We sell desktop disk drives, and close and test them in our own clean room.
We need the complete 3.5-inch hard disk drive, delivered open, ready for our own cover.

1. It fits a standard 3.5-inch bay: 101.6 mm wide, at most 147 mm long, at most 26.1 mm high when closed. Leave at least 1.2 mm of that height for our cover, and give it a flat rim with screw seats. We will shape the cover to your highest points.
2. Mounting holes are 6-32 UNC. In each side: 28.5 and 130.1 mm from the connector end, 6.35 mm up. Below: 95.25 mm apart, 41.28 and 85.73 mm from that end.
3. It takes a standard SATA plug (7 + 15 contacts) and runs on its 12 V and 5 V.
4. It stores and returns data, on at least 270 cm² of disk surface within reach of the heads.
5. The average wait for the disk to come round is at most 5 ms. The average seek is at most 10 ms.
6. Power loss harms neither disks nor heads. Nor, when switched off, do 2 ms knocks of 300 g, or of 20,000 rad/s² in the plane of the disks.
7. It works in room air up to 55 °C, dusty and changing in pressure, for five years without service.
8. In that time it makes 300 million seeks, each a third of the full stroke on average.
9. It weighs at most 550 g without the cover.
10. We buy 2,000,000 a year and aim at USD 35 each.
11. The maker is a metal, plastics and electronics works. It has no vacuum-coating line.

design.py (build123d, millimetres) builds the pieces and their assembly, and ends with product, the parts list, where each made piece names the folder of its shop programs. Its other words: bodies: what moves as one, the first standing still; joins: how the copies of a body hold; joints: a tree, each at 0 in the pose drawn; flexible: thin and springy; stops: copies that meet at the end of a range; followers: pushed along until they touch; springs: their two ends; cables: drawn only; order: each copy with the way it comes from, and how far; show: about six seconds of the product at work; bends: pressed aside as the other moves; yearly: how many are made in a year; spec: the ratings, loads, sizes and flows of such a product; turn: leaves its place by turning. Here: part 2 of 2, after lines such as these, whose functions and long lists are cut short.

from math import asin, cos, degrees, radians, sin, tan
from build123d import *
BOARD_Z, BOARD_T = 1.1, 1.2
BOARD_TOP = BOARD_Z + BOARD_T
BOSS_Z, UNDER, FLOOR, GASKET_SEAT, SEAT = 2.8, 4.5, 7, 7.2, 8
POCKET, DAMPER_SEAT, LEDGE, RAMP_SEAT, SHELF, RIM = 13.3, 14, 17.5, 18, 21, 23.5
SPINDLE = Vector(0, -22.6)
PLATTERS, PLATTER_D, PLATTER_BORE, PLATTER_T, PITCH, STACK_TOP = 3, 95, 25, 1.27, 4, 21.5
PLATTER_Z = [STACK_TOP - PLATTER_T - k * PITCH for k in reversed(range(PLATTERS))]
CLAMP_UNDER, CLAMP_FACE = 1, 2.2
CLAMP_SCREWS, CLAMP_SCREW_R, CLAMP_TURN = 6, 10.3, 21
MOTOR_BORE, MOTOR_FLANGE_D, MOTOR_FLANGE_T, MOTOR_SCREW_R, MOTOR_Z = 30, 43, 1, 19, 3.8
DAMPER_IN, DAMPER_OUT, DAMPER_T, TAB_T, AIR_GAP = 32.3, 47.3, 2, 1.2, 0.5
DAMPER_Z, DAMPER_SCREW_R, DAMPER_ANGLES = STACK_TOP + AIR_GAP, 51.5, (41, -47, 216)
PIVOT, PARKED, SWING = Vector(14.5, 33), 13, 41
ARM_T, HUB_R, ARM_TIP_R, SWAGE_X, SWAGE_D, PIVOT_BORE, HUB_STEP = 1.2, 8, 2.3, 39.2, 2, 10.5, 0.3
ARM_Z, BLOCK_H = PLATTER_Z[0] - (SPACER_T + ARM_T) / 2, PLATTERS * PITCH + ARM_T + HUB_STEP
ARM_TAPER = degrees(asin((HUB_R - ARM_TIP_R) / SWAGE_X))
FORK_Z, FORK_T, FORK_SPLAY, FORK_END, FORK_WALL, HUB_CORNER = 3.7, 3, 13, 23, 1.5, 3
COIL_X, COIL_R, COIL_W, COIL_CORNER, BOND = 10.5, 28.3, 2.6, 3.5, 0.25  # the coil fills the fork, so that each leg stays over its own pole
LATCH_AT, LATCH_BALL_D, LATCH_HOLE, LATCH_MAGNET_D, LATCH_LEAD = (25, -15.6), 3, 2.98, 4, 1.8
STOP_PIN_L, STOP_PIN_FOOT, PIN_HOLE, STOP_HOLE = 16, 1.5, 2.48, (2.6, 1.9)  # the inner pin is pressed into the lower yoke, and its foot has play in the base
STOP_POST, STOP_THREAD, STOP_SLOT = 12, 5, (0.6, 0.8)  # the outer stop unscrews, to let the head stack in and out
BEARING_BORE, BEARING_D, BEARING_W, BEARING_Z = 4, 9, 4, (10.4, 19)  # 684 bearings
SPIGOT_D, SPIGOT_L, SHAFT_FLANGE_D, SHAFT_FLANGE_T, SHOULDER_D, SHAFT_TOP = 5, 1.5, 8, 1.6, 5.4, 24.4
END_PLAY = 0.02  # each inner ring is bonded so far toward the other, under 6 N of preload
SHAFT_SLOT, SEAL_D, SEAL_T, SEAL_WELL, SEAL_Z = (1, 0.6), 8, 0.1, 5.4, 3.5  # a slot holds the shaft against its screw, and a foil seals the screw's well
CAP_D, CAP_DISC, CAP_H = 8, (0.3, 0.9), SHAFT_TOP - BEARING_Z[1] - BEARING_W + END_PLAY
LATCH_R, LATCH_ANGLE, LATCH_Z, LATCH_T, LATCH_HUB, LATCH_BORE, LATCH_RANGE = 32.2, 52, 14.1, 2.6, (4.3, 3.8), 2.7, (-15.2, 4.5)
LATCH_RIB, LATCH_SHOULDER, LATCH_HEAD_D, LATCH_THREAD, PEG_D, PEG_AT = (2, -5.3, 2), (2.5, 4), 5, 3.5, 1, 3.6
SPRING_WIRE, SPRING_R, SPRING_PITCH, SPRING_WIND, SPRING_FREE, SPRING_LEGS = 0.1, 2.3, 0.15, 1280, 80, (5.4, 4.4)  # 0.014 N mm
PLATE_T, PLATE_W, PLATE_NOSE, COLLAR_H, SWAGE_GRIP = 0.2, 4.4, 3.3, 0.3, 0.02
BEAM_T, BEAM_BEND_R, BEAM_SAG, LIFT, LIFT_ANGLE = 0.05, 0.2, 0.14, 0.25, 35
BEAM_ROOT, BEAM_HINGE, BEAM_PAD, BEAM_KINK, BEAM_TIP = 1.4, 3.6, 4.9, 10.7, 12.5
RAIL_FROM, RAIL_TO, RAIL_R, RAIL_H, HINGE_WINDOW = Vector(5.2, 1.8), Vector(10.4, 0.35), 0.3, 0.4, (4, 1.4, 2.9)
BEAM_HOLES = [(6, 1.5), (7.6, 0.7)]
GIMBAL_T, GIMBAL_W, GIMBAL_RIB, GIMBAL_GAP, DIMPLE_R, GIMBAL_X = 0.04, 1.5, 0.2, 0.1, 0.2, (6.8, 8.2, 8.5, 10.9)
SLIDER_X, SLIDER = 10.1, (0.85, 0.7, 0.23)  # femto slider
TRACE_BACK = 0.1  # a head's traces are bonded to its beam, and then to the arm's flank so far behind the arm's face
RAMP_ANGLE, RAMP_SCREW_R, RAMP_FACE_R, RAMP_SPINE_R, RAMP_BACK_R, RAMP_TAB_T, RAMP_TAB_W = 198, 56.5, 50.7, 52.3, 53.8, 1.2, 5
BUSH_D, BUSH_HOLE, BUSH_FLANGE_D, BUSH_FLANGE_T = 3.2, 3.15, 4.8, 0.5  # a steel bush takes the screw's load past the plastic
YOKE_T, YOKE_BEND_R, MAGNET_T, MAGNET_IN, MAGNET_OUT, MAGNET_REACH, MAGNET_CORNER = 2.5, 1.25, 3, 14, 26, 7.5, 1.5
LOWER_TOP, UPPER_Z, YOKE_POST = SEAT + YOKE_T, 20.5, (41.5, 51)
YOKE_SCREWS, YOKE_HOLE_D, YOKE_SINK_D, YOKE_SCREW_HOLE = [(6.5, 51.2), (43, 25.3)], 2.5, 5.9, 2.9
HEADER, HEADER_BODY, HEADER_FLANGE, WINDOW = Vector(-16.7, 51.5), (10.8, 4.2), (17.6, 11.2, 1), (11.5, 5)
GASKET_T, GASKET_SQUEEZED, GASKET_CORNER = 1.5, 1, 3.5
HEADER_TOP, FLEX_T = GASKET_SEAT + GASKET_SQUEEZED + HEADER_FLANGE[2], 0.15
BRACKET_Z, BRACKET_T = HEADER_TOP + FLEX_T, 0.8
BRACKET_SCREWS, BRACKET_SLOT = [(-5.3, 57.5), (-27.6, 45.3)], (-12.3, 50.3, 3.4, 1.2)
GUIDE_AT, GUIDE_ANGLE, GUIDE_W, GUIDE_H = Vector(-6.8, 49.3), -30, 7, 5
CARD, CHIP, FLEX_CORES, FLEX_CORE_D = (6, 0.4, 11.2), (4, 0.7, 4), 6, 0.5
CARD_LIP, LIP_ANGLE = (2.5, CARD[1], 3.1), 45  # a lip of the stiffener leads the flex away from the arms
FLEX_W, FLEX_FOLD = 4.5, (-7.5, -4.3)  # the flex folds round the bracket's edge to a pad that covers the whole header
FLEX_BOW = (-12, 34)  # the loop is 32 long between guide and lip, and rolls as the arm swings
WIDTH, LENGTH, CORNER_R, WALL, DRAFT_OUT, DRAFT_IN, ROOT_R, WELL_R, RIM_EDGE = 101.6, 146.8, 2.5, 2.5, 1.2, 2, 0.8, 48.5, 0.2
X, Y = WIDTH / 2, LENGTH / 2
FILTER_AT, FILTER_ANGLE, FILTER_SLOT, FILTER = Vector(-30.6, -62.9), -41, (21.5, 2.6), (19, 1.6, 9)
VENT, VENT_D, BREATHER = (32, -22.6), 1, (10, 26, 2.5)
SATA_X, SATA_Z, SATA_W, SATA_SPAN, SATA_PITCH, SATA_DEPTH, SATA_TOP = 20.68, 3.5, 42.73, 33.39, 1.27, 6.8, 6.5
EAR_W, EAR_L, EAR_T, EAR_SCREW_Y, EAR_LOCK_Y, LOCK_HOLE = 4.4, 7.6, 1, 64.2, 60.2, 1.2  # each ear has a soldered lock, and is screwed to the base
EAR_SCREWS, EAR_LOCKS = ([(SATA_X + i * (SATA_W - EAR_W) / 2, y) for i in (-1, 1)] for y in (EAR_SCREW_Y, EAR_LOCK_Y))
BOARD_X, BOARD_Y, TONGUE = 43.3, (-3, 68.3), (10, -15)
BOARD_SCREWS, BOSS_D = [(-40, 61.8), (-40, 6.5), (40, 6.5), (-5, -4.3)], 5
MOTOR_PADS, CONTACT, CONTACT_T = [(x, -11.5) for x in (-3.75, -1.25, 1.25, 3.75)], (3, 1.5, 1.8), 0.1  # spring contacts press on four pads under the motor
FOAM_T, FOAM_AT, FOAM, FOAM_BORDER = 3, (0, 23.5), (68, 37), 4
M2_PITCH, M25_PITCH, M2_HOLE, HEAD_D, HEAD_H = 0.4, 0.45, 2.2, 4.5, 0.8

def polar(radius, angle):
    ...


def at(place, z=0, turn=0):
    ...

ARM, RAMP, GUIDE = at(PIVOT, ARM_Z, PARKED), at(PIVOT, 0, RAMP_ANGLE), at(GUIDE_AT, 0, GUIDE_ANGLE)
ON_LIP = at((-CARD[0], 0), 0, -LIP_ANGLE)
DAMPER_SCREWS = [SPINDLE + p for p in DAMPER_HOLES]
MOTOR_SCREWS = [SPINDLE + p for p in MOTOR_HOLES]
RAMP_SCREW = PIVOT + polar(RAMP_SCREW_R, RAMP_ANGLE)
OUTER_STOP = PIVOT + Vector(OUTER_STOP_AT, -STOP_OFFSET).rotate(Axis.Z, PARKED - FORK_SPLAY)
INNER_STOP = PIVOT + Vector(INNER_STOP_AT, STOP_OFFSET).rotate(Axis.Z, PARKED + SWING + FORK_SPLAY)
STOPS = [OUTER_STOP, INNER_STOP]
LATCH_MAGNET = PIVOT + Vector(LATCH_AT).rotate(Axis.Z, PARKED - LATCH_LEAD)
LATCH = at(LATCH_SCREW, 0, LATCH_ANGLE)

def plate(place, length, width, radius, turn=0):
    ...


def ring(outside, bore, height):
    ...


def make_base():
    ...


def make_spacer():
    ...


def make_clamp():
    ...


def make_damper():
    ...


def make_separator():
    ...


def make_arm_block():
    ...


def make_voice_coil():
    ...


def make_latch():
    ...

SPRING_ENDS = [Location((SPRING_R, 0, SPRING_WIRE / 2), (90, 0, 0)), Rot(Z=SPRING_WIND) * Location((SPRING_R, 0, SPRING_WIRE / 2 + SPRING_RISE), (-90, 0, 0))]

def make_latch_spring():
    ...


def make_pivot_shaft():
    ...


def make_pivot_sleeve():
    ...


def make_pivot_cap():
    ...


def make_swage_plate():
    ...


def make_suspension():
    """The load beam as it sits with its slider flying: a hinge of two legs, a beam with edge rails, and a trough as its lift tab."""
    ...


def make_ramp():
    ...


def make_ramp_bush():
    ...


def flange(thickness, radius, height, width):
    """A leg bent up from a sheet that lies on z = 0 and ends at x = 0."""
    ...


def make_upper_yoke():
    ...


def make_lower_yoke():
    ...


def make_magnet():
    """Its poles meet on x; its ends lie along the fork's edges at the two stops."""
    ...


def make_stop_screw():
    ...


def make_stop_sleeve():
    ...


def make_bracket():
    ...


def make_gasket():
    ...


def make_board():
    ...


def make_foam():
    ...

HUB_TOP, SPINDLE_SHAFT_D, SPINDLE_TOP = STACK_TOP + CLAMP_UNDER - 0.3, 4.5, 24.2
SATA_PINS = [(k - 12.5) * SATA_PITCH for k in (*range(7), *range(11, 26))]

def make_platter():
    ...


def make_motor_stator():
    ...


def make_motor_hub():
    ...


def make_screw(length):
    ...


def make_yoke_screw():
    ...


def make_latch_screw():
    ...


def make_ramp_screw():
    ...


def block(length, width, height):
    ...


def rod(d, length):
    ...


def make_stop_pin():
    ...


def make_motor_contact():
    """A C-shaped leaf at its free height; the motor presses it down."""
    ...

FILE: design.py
def make_gimbal():
    """Welded flat on the beam, it steps off it into two outriggers and a tongue, whose dimple takes the beam's load to the slider."""
    root, step, free, tip = GIMBAL_X
    face = [(root, 0), (step, 0), (free, GIMBAL_GAP), (tip, GIMBAL_GAP)]
    with BuildPart() as gimbal:
        with BuildSketch(Plane.XZ):
            Polygon(*face, *[(x, z + GIMBAL_T) for x, z in reversed(face)], align=None)
        extrude(amount=GIMBAL_W / 2, both=True)
        with BuildSketch():
            with Locations((tip - GIMBAL_RIB, 0)):
                Rectangle(tip - free - GIMBAL_RIB, GIMBAL_W - 2 * GIMBAL_RIB, align=(Align.MAX, Align.CENTER))
                Rectangle(tip - SLIDER_X + SLIDER[0] / 2, SLIDER[1], align=(Align.MAX, Align.CENTER), mode=Mode.SUBTRACT)
            with Locations((BEAM_HOLES[1][0], 0)):
                Circle(BEAM_HOLES[1][1] / 2)
        extrude(amount=1, mode=Mode.SUBTRACT)
        with Locations((SLIDER_X, 0, DIMPLE_R)):
            Sphere(DIMPLE_R)
        split(bisect_by=Plane.XY.offset(GIMBAL_GAP + GIMBAL_T), keep=Keep.BOTTOM)
    return gimbal.part


def make_preamplifier():
    with BuildPart() as card:
        Box(*CARD, align=(Align.MAX, Align.MIN, Align.MIN))
        with Locations(ON_LIP):
            Box(*CARD_LIP, align=(Align.MAX, Align.MIN, Align.MIN))
        with Locations((-CARD[0] / 2, CARD[1], CARD[2] / 2)):
            Box(*CHIP, align=(Align.CENTER, Align.MIN, Align.CENTER))
    return card.part

def make_flex_tail():
    """The fixed end of the flex: from its pad on the header round the bracket's edge, along its top and up its guide."""
    (low, high), fold = FLEX_FOLD, BRACKET_T / 2
    with BuildPart() as tail:
        with BuildSketch(Plane.XY.offset(-FLEX_T)):
            with Locations(GUIDE.inverse() * at(HEADER)):
                RectangleRounded(*HEADER_FLANGE[:2], GASKET_CORNER)
            with Locations((0, low)):
                Rectangle(2 * FLEX_W, high - low, align=(Align.MAX, Align.MIN))
        extrude(amount=FLEX_T)
        with BuildSketch(Plane.XZ.offset(-high)):
            with Locations((0, fold)):
                Circle(fold + FLEX_T)
                Circle(fold, mode=Mode.SUBTRACT)
                Rectangle(FLEX_W, FLEX_W, align=(Align.MIN, Align.CENTER), mode=Mode.INTERSECT)
        extrude(amount=high - low)
        with Locations((0, low, BRACKET_T)):
            Box(FLEX_W, GUIDE_W / 2 - low, FLEX_T, align=(Align.MAX, Align.MIN, Align.MIN))
        with Locations(Pos(Z=BRACKET_T)):
            add(flange(FLEX_T, BRACKET_T - FLEX_T, GUIDE_H, GUIDE_W))
    return tail.part


def make_header():
    with BuildPart() as header:
        extrude(plate((0, 0), *HEADER_FLANGE[:2], GASKET_CORNER), -HEADER_FLANGE[2])
        extrude(plate((0, 0), *HEADER_BODY, 0.6), BOARD_TOP - HEADER_TOP)
    return header.part


def make_sata_plug():
    back, mouth, low = -SATA_DEPTH, BOARD_Y[1] - Y + 0.1, (Align.CENTER, Align.MIN, Align.MIN)
    with BuildPart() as plug:
        with Locations((0, back, BOARD_TOP)):
            Box(SATA_W, SATA_DEPTH, SATA_TOP - BOARD_TOP, align=low)
        with Locations((0, mouth, 0.5)):
            Box(SATA_W, -mouth, BOARD_TOP, align=low)
            Box(SATA_W - 2.4, -mouth, SATA_TOP - 1.1, align=low, mode=Mode.SUBTRACT)
        for side, width in ((-1, 10.41), (1, 20.57)):  # data and power tongues, each with its key
            with Locations((side * (SATA_SPAN - width) / 2, mouth, SATA_Z - 0.6)):
                Box(width, -mouth - 0.2, 1.2, align=low)
                with Locations((-side * (width - 1.15) / 2, 0, -1.2)):
                    Box(1.15, -mouth - 0.2, 1.2, align=low)
        for screw, lock in zip(EAR_SCREWS, EAR_LOCKS):
            x = screw[0] - SATA_X
            with Locations((x, back - EAR_L, BOARD_TOP)):
                Box(EAR_W, EAR_L, EAR_T, align=low)
            with Locations((x, screw[1] - Y)):
                Hole(M2_HOLE / 2)
            with Locations((x, lock[1] - Y, BOARD_Z)):
                add(rod(LOCK_HOLE - 0.2, BOARD_T))
        with Locations([(x, back - 1.6, BOARD_TOP) for x in SATA_PINS]):
            Box(0.5, 1.6, 0.2, align=low)
        with Locations([(x, mouth, SATA_Z - 0.65) for x in SATA_PINS]):
            Box(0.84, -mouth - 0.8, 0.05, align=low)
    return plug.part


STACK = at(SPINDLE, 0, CLAMP_TURN)
# One head under and one over each platter, placed on the face of its arm
HEADS = [ARM * place for k in range(PLATTERS) for place in (Location((-SWAGE_X, 0, k * PITCH + ARM_T), (0, 0, 180)), Location((-SWAGE_X, 0, (k + 1) * PITCH), (0, 180, 0)))]
ON_BEAM = Pos(Z=PLATE_T + BEAM_SAG + BEAM_T)
ON_TONGUE = ON_BEAM * Pos(SLIDER_X, 0, GIMBAL_GAP + GIMBAL_T)
CARD_AT = ARM * at(polar(HUB_R, 90 + ARM_TAPER), 1, ARM_TAPER) * Pos(X=-0.6)
SPRING_AT, RAMP_TOP = LATCH * Pos(Z=LATCH_Z + LATCH_T), RAMP_SEAT + RAMP_TAB_T + BUSH_FLANGE_T

if __name__ == "__main__":
    platter, spacer, separator, magnet, sleeve = make_platter(), make_spacer(), make_separator(), make_magnet(), make_stop_sleeve()
    swage_plate, suspension, gimbal, slider = make_swage_plate(), make_suspension(), make_gimbal(), block(*SLIDER)
    short, medium, long, contact = make_screw(4), make_screw(5), make_screw(14), make_motor_contact()
    inner, outer = ring(5.6, BEARING_BORE, BEARING_W), ring(BEARING_D, 5.7, BEARING_W)
    assembly = Compound(children=[
        Location() * make_base(),  # Base-1
        at(SPINDLE) * make_motor_stator(),  # Motor stator-1
        STACK * make_motor_hub(),  # Motor hub-1
        *[at(SPINDLE, z) * platter for z in PLATTER_Z],  # Platter
        *[at(SPINDLE, z + PLATTER_T) * spacer for z in PLATTER_Z[:-1]],  # Spacer
        STACK * Pos(Z=STACK_TOP) * make_clamp(),  # Disk clamp-1
        *[at(SPINDLE, DAMPER_SEAT + k * PITCH) * separator for k in range(PLATTERS - 1)],  # Separator
        at(SPINDLE, DAMPER_Z) * make_damper(),  # Damper-1
        ARM * make_arm_block(),  # Arm block-1
        ARM * Pos(Z=FORK_Z) * make_voice_coil(),  # Voice coil-1
        ARM * at(LATCH_AT, FORK_Z + FORK_T / 2) * Sphere(LATCH_BALL_D / 2),  # Latch ball-1
        CARD_AT * make_preamplifier(),  # Preamplifier-1
        *[place * swage_plate for place in HEADS],  # Swage plate
        *[place * Pos(Z=PLATE_T) * suspension for place in HEADS],  # Suspension
        *[place * ON_BEAM * gimbal for place in HEADS],  # Gimbal
        *[place * ON_TONGUE * slider for place in HEADS],  # Slider
        at(PIVOT, SEAT) * make_pivot_shaft(),  # Pivot shaft-1
        ARM * make_pivot_sleeve(),  # Pivot sleeve-1
        *[at(PIVOT, z + side * END_PLAY) * inner for z, side in zip(BEARING_Z, (1, -1))],  # Bearing inner ring
        *[at(PIVOT, z) * outer for z in BEARING_Z],  # Bearing outer ring
        at(PIVOT, SHAFT_TOP - CAP_H) * make_pivot_cap(),  # Pivot cap-1
        at(PIVOT, SEAL_Z - SEAL_T) * rod(SEAL_D, SEAL_T),  # Screw seal-1
        LATCH * Pos(Z=LATCH_Z) * make_latch(),  # Latch-1
        SPRING_AT * make_latch_spring(),  # Latch spring-1
        LATCH * Pos(Z=LATCH_Z + LATCH_SHOULDER[1]) * make_latch_screw(),  # Latch screw-1
        RAMP * make_ramp(),  # Ramp-1
        at(RAMP_SCREW, RAMP_SEAT) * make_ramp_bush(),  # Ramp bush-1
        at(RAMP_SCREW, RAMP_TOP) * make_ramp_screw(),  # Ramp screw-1
        Pos(Z=SEAT) * make_lower_yoke(),  # Lower yoke-1
        Pos(Z=UPPER_Z) * make_upper_yoke(),  # Upper yoke-1
        *[at(PIVOT, z, PARKED + SWING / 2) * magnet for z in (LOWER_TOP, UPPER_Z - MAGNET_T)],  # Magnet
        at(LATCH_MAGNET, UPPER_Z - MAGNET_T) * rod(LATCH_MAGNET_D, MAGNET_T),  # Latch magnet-1
        at(OUTER_STOP, LOWER_TOP) * make_stop_screw(),  # Stop screw-1
        at(INNER_STOP, SEAT - STOP_PIN_FOOT) * make_stop_pin(),  # Stop pin-1
        *[at(p, LOWER_TOP + HEAD_H) * sleeve for p in STOPS],  # Stop sleeve
        at(YOKE_POST, UPPER_Z + YOKE_T - (YOKE_SINK_D - 5) / 2) * make_yoke_screw(),  # Yoke screw-1
        at(HEADER, GASKET_SEAT) * make_gasket(),  # Gasket-1
        at(HEADER, HEADER_TOP) * make_header(),  # Header-1
        Pos(Z=BRACKET_Z) * make_bracket(),  # Bracket-1
        GUIDE * Pos(Z=BRACKET_Z) * make_flex_tail(),  # Flex tail-1
        at(FILTER_AT, POCKET, FILTER_ANGLE) * block(*FILTER),  # Recirculation filter-1
        at(VENT, FLOOR) * block(*BREATHER),  # Breather filter-1
        at(FOAM_AT, BOARD_TOP) * make_foam(),  # Foam-1
        Pos(Z=BOARD_Z) * make_board(),  # Board-1
        Pos(SATA_X, Y) * make_sata_plug(),  # SATA plug-1
        *[at(p, BOARD_TOP) * contact for p in MOTOR_PADS],  # Motor contact
        *[at(p, SEAT + MOTOR_FLANGE_T) * short for p in MOTOR_SCREWS],  # Short screw
        *[at(p, BRACKET_Z + BRACKET_T) * short for p in BRACKET_SCREWS],  # Short screw
        *[at(p, BOARD_Z) * Rot(X=180) * short for p in BOARD_SCREWS],  # Short screw
        *[STACK * p * Pos(Z=STACK_TOP + CLAMP_FACE) * medium for p in PolarLocations(CLAMP_SCREW_R, CLAMP_SCREWS)],  # Medium screw
        *[at(p, LOWER_TOP) * medium for p in YOKE_SCREWS],  # Medium screw
        at(PIVOT, UNDER) * Rot(X=180) * medium,  # Medium screw
        *[at(p, BOARD_Z) * Rot(X=180) * medium for p in EAR_SCREWS],  # Medium screw
        *[at(p, DAMPER_Z + TAB_T) * long for p in DAMPER_SCREWS],  # Long screw
    ])


def copies(name, first, last):
    return [f"{name}-{k}" for k in range(first, last + 1)]


def put(*names, way=(0, 0, 1), travel=30):
    return {"put": list(names), "from": list(way), "travel": travel}


def point(place, x=0, y=0, z=0):
    return list((place * Pos(x, y, z)).position)


def heading(place, x=0, y=0, z=0):
    return list(Vector(point(place, x, y, z)) - place.position)


def via(body, place, spot, level, **way):
    return [body, [*point(place, *spot)[:2], level], heading(place, **way)]


def lead(d, *through):
    return {"d": d, "finish": POLYIMIDE, "through": list(through)}


def made(folder, material, finish, **more):
    return {"folder": folder, "material": material, "finish": finish, **more}


def screw(name, d, pitch, length, start=0):
    return {"bought": f"{name} with locking patch", "material": "stainless steel 304", "finish": "stainless steel",
            "threads": [{"male": True, "d": d, "pitch": pitch, "from": [0, 0, -start], "to": [0, 0, -length]}]}


DOWN, POLYIMIDE, MOTOR = (0, 0, -1), "#b8701c plastic", "three-phase spindle motor 12 V 7200 rpm with fluid bearing"
HEAD_NUMBERS, COIL_TOP = range(1, 2 * PLATTERS + 1), ARM_Z + FORK_Z + FORK_T
FLEX_Z = [BRACKET_Z + 2.2 + k * FLEX_CORE_D for k in range(FLEX_CORES)]

product = {
    "name": "3.5-inch hard disk drive, cover off",
    "yearly": 2000000,
    "pieces": {
        "Base": made("base", "aluminium A380", "black paint"),  # brushed edges, then an electrocoat that leaves the milled seats bare
        "Spacer": made("spacer", "aluminium 6061-T6", "aluminium"),
        "Disk clamp": made("clamp", "aluminium 6061-T6", "nickel"),
        "Separator": made("separator", "PPS-GF40", "black plastic"),
        "Damper": made("damper", "aluminium 5052-H32", "aluminium"),
        "Arm block": made("arm_block", "aluminium A380", "aluminium"),
        "Swage plate": made("swage_plate", "stainless steel 304", "stainless steel"),
        "Suspension": made("suspension", "stainless spring steel 301", "stainless steel", flexible=True),
        "Pivot shaft": made("pivot_shaft", "stainless steel 303", "stainless steel"),
        "Pivot sleeve": made("pivot_sleeve", "stainless steel 303", "stainless steel"),
        "Pivot cap": made("pivot_cap", "stainless steel 303", "stainless steel"),
        "Ramp": made("ramp", "acetal (POM)", "black plastic"),
        "Ramp bush": made("ramp_bush", "stainless steel 304", "stainless steel"),
        "Latch": made("latch", "acetal (POM)", "black plastic"),
        "Latch spring": made("latch_spring", "phosphor bronze", "phosphor bronze", flexible=True),
        "Stop screw": made("stop_screw", "stainless steel 304", "stainless steel",
                           threads=[{"male": True, "d": 2, "pitch": M2_PITCH, "from": [0, 0, -M2_PITCH], "to": [0, 0, -STOP_THREAD]}]),
        "Lower yoke": made("lower_yoke", "steel DC01", "nickel"),
        "Upper yoke": made("upper_yoke", "steel DC01", "nickel"),
        "Stop sleeve": made("stop_sleeve", "rubber FKM", "black rubber"),
        "Gasket": made("gasket", "foam", "black foam"),  # closed-cell urethane, squeezed by a third
        "Bracket": made("bracket", "stainless steel 304", "stainless steel"),
        "Foam": made("foam", "foam", "dark grey foam"),  # self-adhesive
        "Board": made("board", "FR4", "green"),
        "Motor stator": {"bought": MOTOR, "material": "aluminium", "finish": "stainless steel", "grams": 35},
        "Motor hub": {"bought": MOTOR, "material": "aluminium", "finish": "aluminium", "grams": 22,
                      "threads": [{"male": False, "d": 2, "pitch": M2_PITCH, "from": point(p, z=HUB_TOP), "to": point(p, z=HUB_TOP - 5.5)}
                                  for p in PolarLocations(CLAMP_SCREW_R, CLAMP_SCREWS)]},
        "Platter": {"bought": "magnetic recording disk 95 x 25 x 1.27, film on both faces from radius 21 to 46",
                    "material": "aluminium", "finish": "chrome", "grams": 22.6},  # the film shines like chrome
        "Voice coil": {"bought": "self-bonded voice coil 7 ohm, 180 turns", "material": "copper", "finish": "copper", "grams": 3},  # 52 N mm an ampere at mid-swing, 43 at the stops; 1.45 A at most
        "Magnet": {"bought": "neodymium arc magnet N35, two poles a face", "material": "neodymium", "finish": "nickel", "grams": 10.4},
        "Latch magnet": {"bought": "MAGNET 4x3"},  # draws the parked arm onto its stop with about 4 N mm
        "Latch ball": {"bought": "BALL 3"},
        "Stop pin": {"bought": "hardened dowel pin ISO 8734 2.5 m6 x 16", "material": "stainless steel 420", "finish": "stainless steel"},
        "Gimbal": {"bought": "etched trace gimbal 38 um", "material": "stainless steel 304", "finish": "stainless steel", "grams": 0.001},
        "Slider": {"bought": "femto slider with read and write head", "material": "ceramic", "finish": "black ceramic", "grams": 0.001},
        "Preamplifier": {"bought": "six-channel head preamplifier 5 V on stiffened flex", "material": "polyimide", "finish": POLYIMIDE, "grams": 0.2},
        "Flex tail": {"bought": "polyimide flex cable end", "material": "polyimide", "finish": POLYIMIDE, "grams": 0.05},
        "Header": {"bought": "sealed feed-through connector, 16 spring contacts", "material": "PPS-GF40", "finish": "black plastic", "grams": 0.7},
        "SATA plug": {"bought": "SATA device plug, 7 + 15 contacts, with screw ears and board locks", "material": "PPS-GF40", "finish": "black plastic", "grams": 1.8},
        "Motor contact": {"bought": "surface-mount spring contact 3 x 1.5 x 1.8, 2 A", "material": "phosphor bronze", "finish": "gold", "grams": 0.01, "flexible": True},
        "Screw seal": {"bought": "self-adhesive aluminium foil seal 8", "material": "aluminium", "finish": "aluminium", "grams": 0.01},
        "Recirculation filter": {"bought": "electret filter pillow 19 x 9", "material": "felt", "finish": "dark grey felt", "grams": 0.1},  # nonwoven media
        "Breather filter": {"bought": "self-adhesive carbon breather filter 26 x 10", "material": "felt", "finish": "white felt", "grams": 0.4},  # carbon in a membrane
        "Bearing inner ring": {"bought": "BEARING 684"},
        "Bearing outer ring": {"bought": "BEARING 684"},
        "Ramp screw": screw("socket cap screw ISO 4762 M2x6", 2, M2_PITCH, 6),
        "Latch screw": screw("six-lobe T6 shoulder screw M2, shoulder 2.5 x 4", 2, M2_PITCH, LATCH_SHOULDER[1] + LATCH_THREAD, LATCH_SHOULDER[1]),
        "Yoke screw": screw("six-lobe T8 countersunk screw M2.5x6", 2.5, M25_PITCH, 6, 1.25),
        "Short screw": screw("six-lobe T6 wafer head screw M2x4", 2, M2_PITCH, 4),
        "Medium screw": screw("six-lobe T6 wafer head screw M2x5", 2, M2_PITCH, 5),
        "Long screw": screw("six-lobe T6 wafer head screw M2x14", 2, M2_PITCH, 14),
    },
    "bodies": {
        "frame": ["Base-1"],
        "stack": ["Motor hub-1", "Disk clamp-1", *copies("Platter", 1, 3), *copies("Spacer", 1, 2), *copies("Medium screw", 1, 6)],
        "arm": ["Arm block-1", "Voice coil-1", "Latch ball-1", "Preamplifier-1", "Pivot sleeve-1", *copies("Bearing outer ring", 1, 2),
                *copies("Swage plate", 1, 6), *copies("Suspension", 1, 6), *copies("Gimbal", 1, 6), *copies("Slider", 1, 6)],
        "latch": ["Latch-1"],
    },

    "joins": [
        *[[f"Swage plate-{k}", "Arm block-1", "press"] for k in HEAD_NUMBERS],  # swaged by a ball driven through the collars
        *[[f"Suspension-{k}", f"Swage plate-{k}", "weld"] for k in HEAD_NUMBERS],
        *[[f"Gimbal-{k}", f"Suspension-{k}", "weld"] for k in HEAD_NUMBERS],
        *[[f"Slider-{k}", f"Gimbal-{k}", "glue"] for k in HEAD_NUMBERS],
        *[[name, "Arm block-1", "glue"] for name in ("Voice coil-1", "Preamplifier-1", "Pivot sleeve-1")],
        *[[name, "Pivot sleeve-1", "glue"] for name in copies("Bearing outer ring", 1, 2)],
        *[[name, "Pivot shaft-1", "glue"] for name in (*copies("Bearing inner ring", 1, 2), "Pivot cap-1")],
        ["Motor stator-1", "Base-1", "glue"], ["Screw seal-1", "Base-1", "glue"],
        ["Stop pin-1", "Lower yoke-1", "press"], ["Stop screw-1", "Stop sleeve-1", "press"], ["Stop pin-1", "Stop sleeve-2", "press"], ["Ramp bush-1", "Ramp-1", "press"],
        ["Latch ball-1", "Arm block-1", "press"], ["Latch magnet-1", "Upper yoke-1", "glue"],
        ["Magnet-1", "Lower yoke-1", "glue"], ["Magnet-2", "Upper yoke-1", "glue"],
        ["Flex tail-1", "Bracket-1", "glue"], ["Flex tail-1", "Header-1", "solder"], *[[name, "Board-1", "solder"] for name in ("SATA plug-1", *copies("Motor contact", 1, 4))],
        ["Foam-1", "Board-1", "glue"], ["Breather filter-1", "Base-1", "glue"], ["Recirculation filter-1", "Base-1", "rests"],  # the cover would shut it in its slot
    ],
    "joints": [
        {"name": "spin", "type": "hinge", "on": "frame", "moves": "stack", "at": point(STACK, z=STACK_TOP), "axis": [0, 0, 1]},
        {"name": "seek", "type": "hinge", "on": "frame", "moves": "arm", "at": point(ARM), "axis": [0, 0, 1], "range": [0, SWING]},
        {"name": "latch", "type": "hinge", "on": "frame", "moves": "latch", "at": point(LATCH, z=LATCH_Z), "axis": [0, 0, 1], "range": list(LATCH_RANGE)},
    ],
    "followers": [{"joint": "latch", "between": ["Latch-1", "Arm block-1"], "toward": -1}],

    "springs": [{"copy": "Latch spring-1", "from": ["frame", point(SPRING_AT * SPRING_ENDS[0], z=SPRING_LEGS[0])], "to": ["latch", point(SPRING_AT * SPRING_ENDS[1], z=PEG_AT)]}],
    "stops": [{"joint": "seek", "at": 0, "between": ["Arm block-1", "Stop sleeve-1"]},
              {"joint": "seek", "at": SWING, "between": ["Arm block-1", "Stop sleeve-2"]}],
    "bends": [[f"Suspension-{k}", "Ramp-1"] for k in HEAD_NUMBERS],
    "cables": [
        *[lead(FLEX_CORE_D, via("frame", GUIDE, (BRACKET_T - FLEX_T, -GUIDE_W / 2), z, y=-1), ["frame", [*FLEX_BOW, z], [1, -0.7, 0]],
               via("arm", CARD_AT * ON_LIP, (-CARD_LIP[0], CARD_LIP[1]), z, x=1)) for z in FLEX_Z],
        *[lead(0.15, via("arm", place * ON_TONGUE, (-SLIDER[0] / 2, 0), tongue, x=-1), via("arm", ARM, (-SWAGE_X - BEAM_PAD, RAIL_FROM.Y), beam, x=1, y=0.3),
               via("arm", ARM, (-SWAGE_X, ARM_TIP_R + 0.2), flank, x=1, y=tan(radians(ARM_TAPER))), via("arm", CARD_AT, (-CARD[0], CARD[1] / 2), flank, x=1))
          for place in HEADS for tongue, beam, flank in [[point(place * level)[2] for level in (ON_TONGUE, ON_BEAM, Pos(Z=-TRACE_BACK))]]],
        *[lead(0.2, via("arm", CARD_AT, (0, CARD[1] / 2), z, x=1), via("arm", ARM, (HUB_R - 1.5, HUB_R - 1.5), z, x=1, y=-1),
               via("arm", ARM, (COIL_X + 1, y), COIL_TOP, y=-1, z=-0.5)) for y, z in ((2, COIL_TOP + 0.3), (-2, COIL_TOP + 1.3))],
    ],
    "order": [
        put("Base-1"), put("Motor stator-1", "Motor hub-1"), put(*copies("Short screw", 1, 3)), put("Breather filter-1"),
        {"group": "lower magnet", "steps": [put("Lower yoke-1"), put("Stop pin-1"), put("Stop sleeve-2"), put("Magnet-1")]},  # washed before it goes in
        put("@lower magnet"), put(*copies("Medium screw", 7, 8)), put("Gasket-1"),
        *[put(name) for k in (1, 2) for name in (f"Platter-{k}", f"Spacer-{k}", f"Separator-{k}")], put("Platter-3"), put("Disk clamp-1"),
        # sprung pushers hold the platters to the hub 120 degrees apart, so that their play cancels; the screws go crosswise to 0.1 N m, 1200 N in all
        put(*copies("Medium screw", 1, 6)), put("Damper-1"), put(*copies("Long screw", 1, 3)),
        {"group": "ramp", "steps": [put("Ramp-1"), put("Ramp bush-1")]},
        {"put": ["@ramp"], "path": [[0.6, 4, 0], [0, 0, 30]]}, put("Ramp screw-1"),
        # the outer rings are bonded first; a 6 N weight then stands on the cap until the bonds of the inner rings and the cap have cured
        {"group": "pivot", "steps": [put("Pivot sleeve-1"), put("Bearing inner ring-1", "Bearing outer ring-1", way=DOWN),
                                     put("Bearing inner ring-2", "Bearing outer ring-2"), put("Pivot shaft-1", way=DOWN), put("Pivot cap-1")]},
        *[{"group": f"head {k}", "steps": [put(f"Swage plate-{k}"), *[put(f"{name}-{k}", way=heading(place, z=1)) for name in ("Suspension", "Gimbal", "Slider")]]}
          for k, place in enumerate(HEADS, 1)],
        # the header is soldered to the open flex before the bracket slides into its fold
        {"group": "feed-through", "steps": [put("Header-1"), put("Flex tail-1"), put("Bracket-1", way=heading(GUIDE, y=1))]},
        {"group": "head stack", "steps": [
            put("Arm block-1"), put("Voice coil-1", "Latch ball-1"),  # a fixture holds the coil level with the fork while it is potted
            *[{"put": [f"@head {k}"], "path": [heading(place, z=COLLAR_H + 0.1), heading(place, x=15)]} for k, place in enumerate(HEADS, 1)],
            put("Preamplifier-1", way=heading(CARD_AT, y=1)), put("@pivot")]},
        # one film joins these two, and one gripper lowers both; a comb spreads the heads until they are swung onto the ramp
        put("@feed-through"), {**put("@head stack"), "turn": {"at": point(ARM), "axis": [0, 0, 1], "angle": -5}},
        put("Medium screw-9", way=DOWN), put("Screw seal-1", way=DOWN),  # a blade in the shaft's slot holds it down and still
        put(*copies("Short screw", 4, 5)), put("Stop screw-1"), put("Stop sleeve-1"), put("Latch-1"), put("Latch spring-1"), put("Latch screw-1"),
        {"group": "upper magnet", "steps": [put("Upper yoke-1"), put("Magnet-2", "Latch magnet-1", way=DOWN)]},
        put("@upper magnet"), put("Yoke screw-1"), put("Recirculation filter-1"),
        {"group": "electronics", "steps": [put("Board-1"), put("SATA plug-1", *copies("Motor contact", 1, 4)), put("Foam-1")]},
        put("@electronics", way=DOWN), put(*copies("Short screw", 6, 9), *copies("Medium screw", 10, 11), way=DOWN),
    ],
    "show": [{"move": {"spin": 360}, "seconds": 1},
             *[{"move": {"spin": 720 + 360 * k, "seek": angle}, "seconds": 0.8, "steady": True} for k, angle in enumerate((SWING, 18, 34, 15, 28))],
             {"move": {"spin": 2520, "seek": 0}, "seconds": 1}],
    "spec": {"size": [LENGTH, WIDTH, None], "volts": 12, "watts": 8, "loads": [{"joint": "seek", "newton_metres": 0.07}]},
}
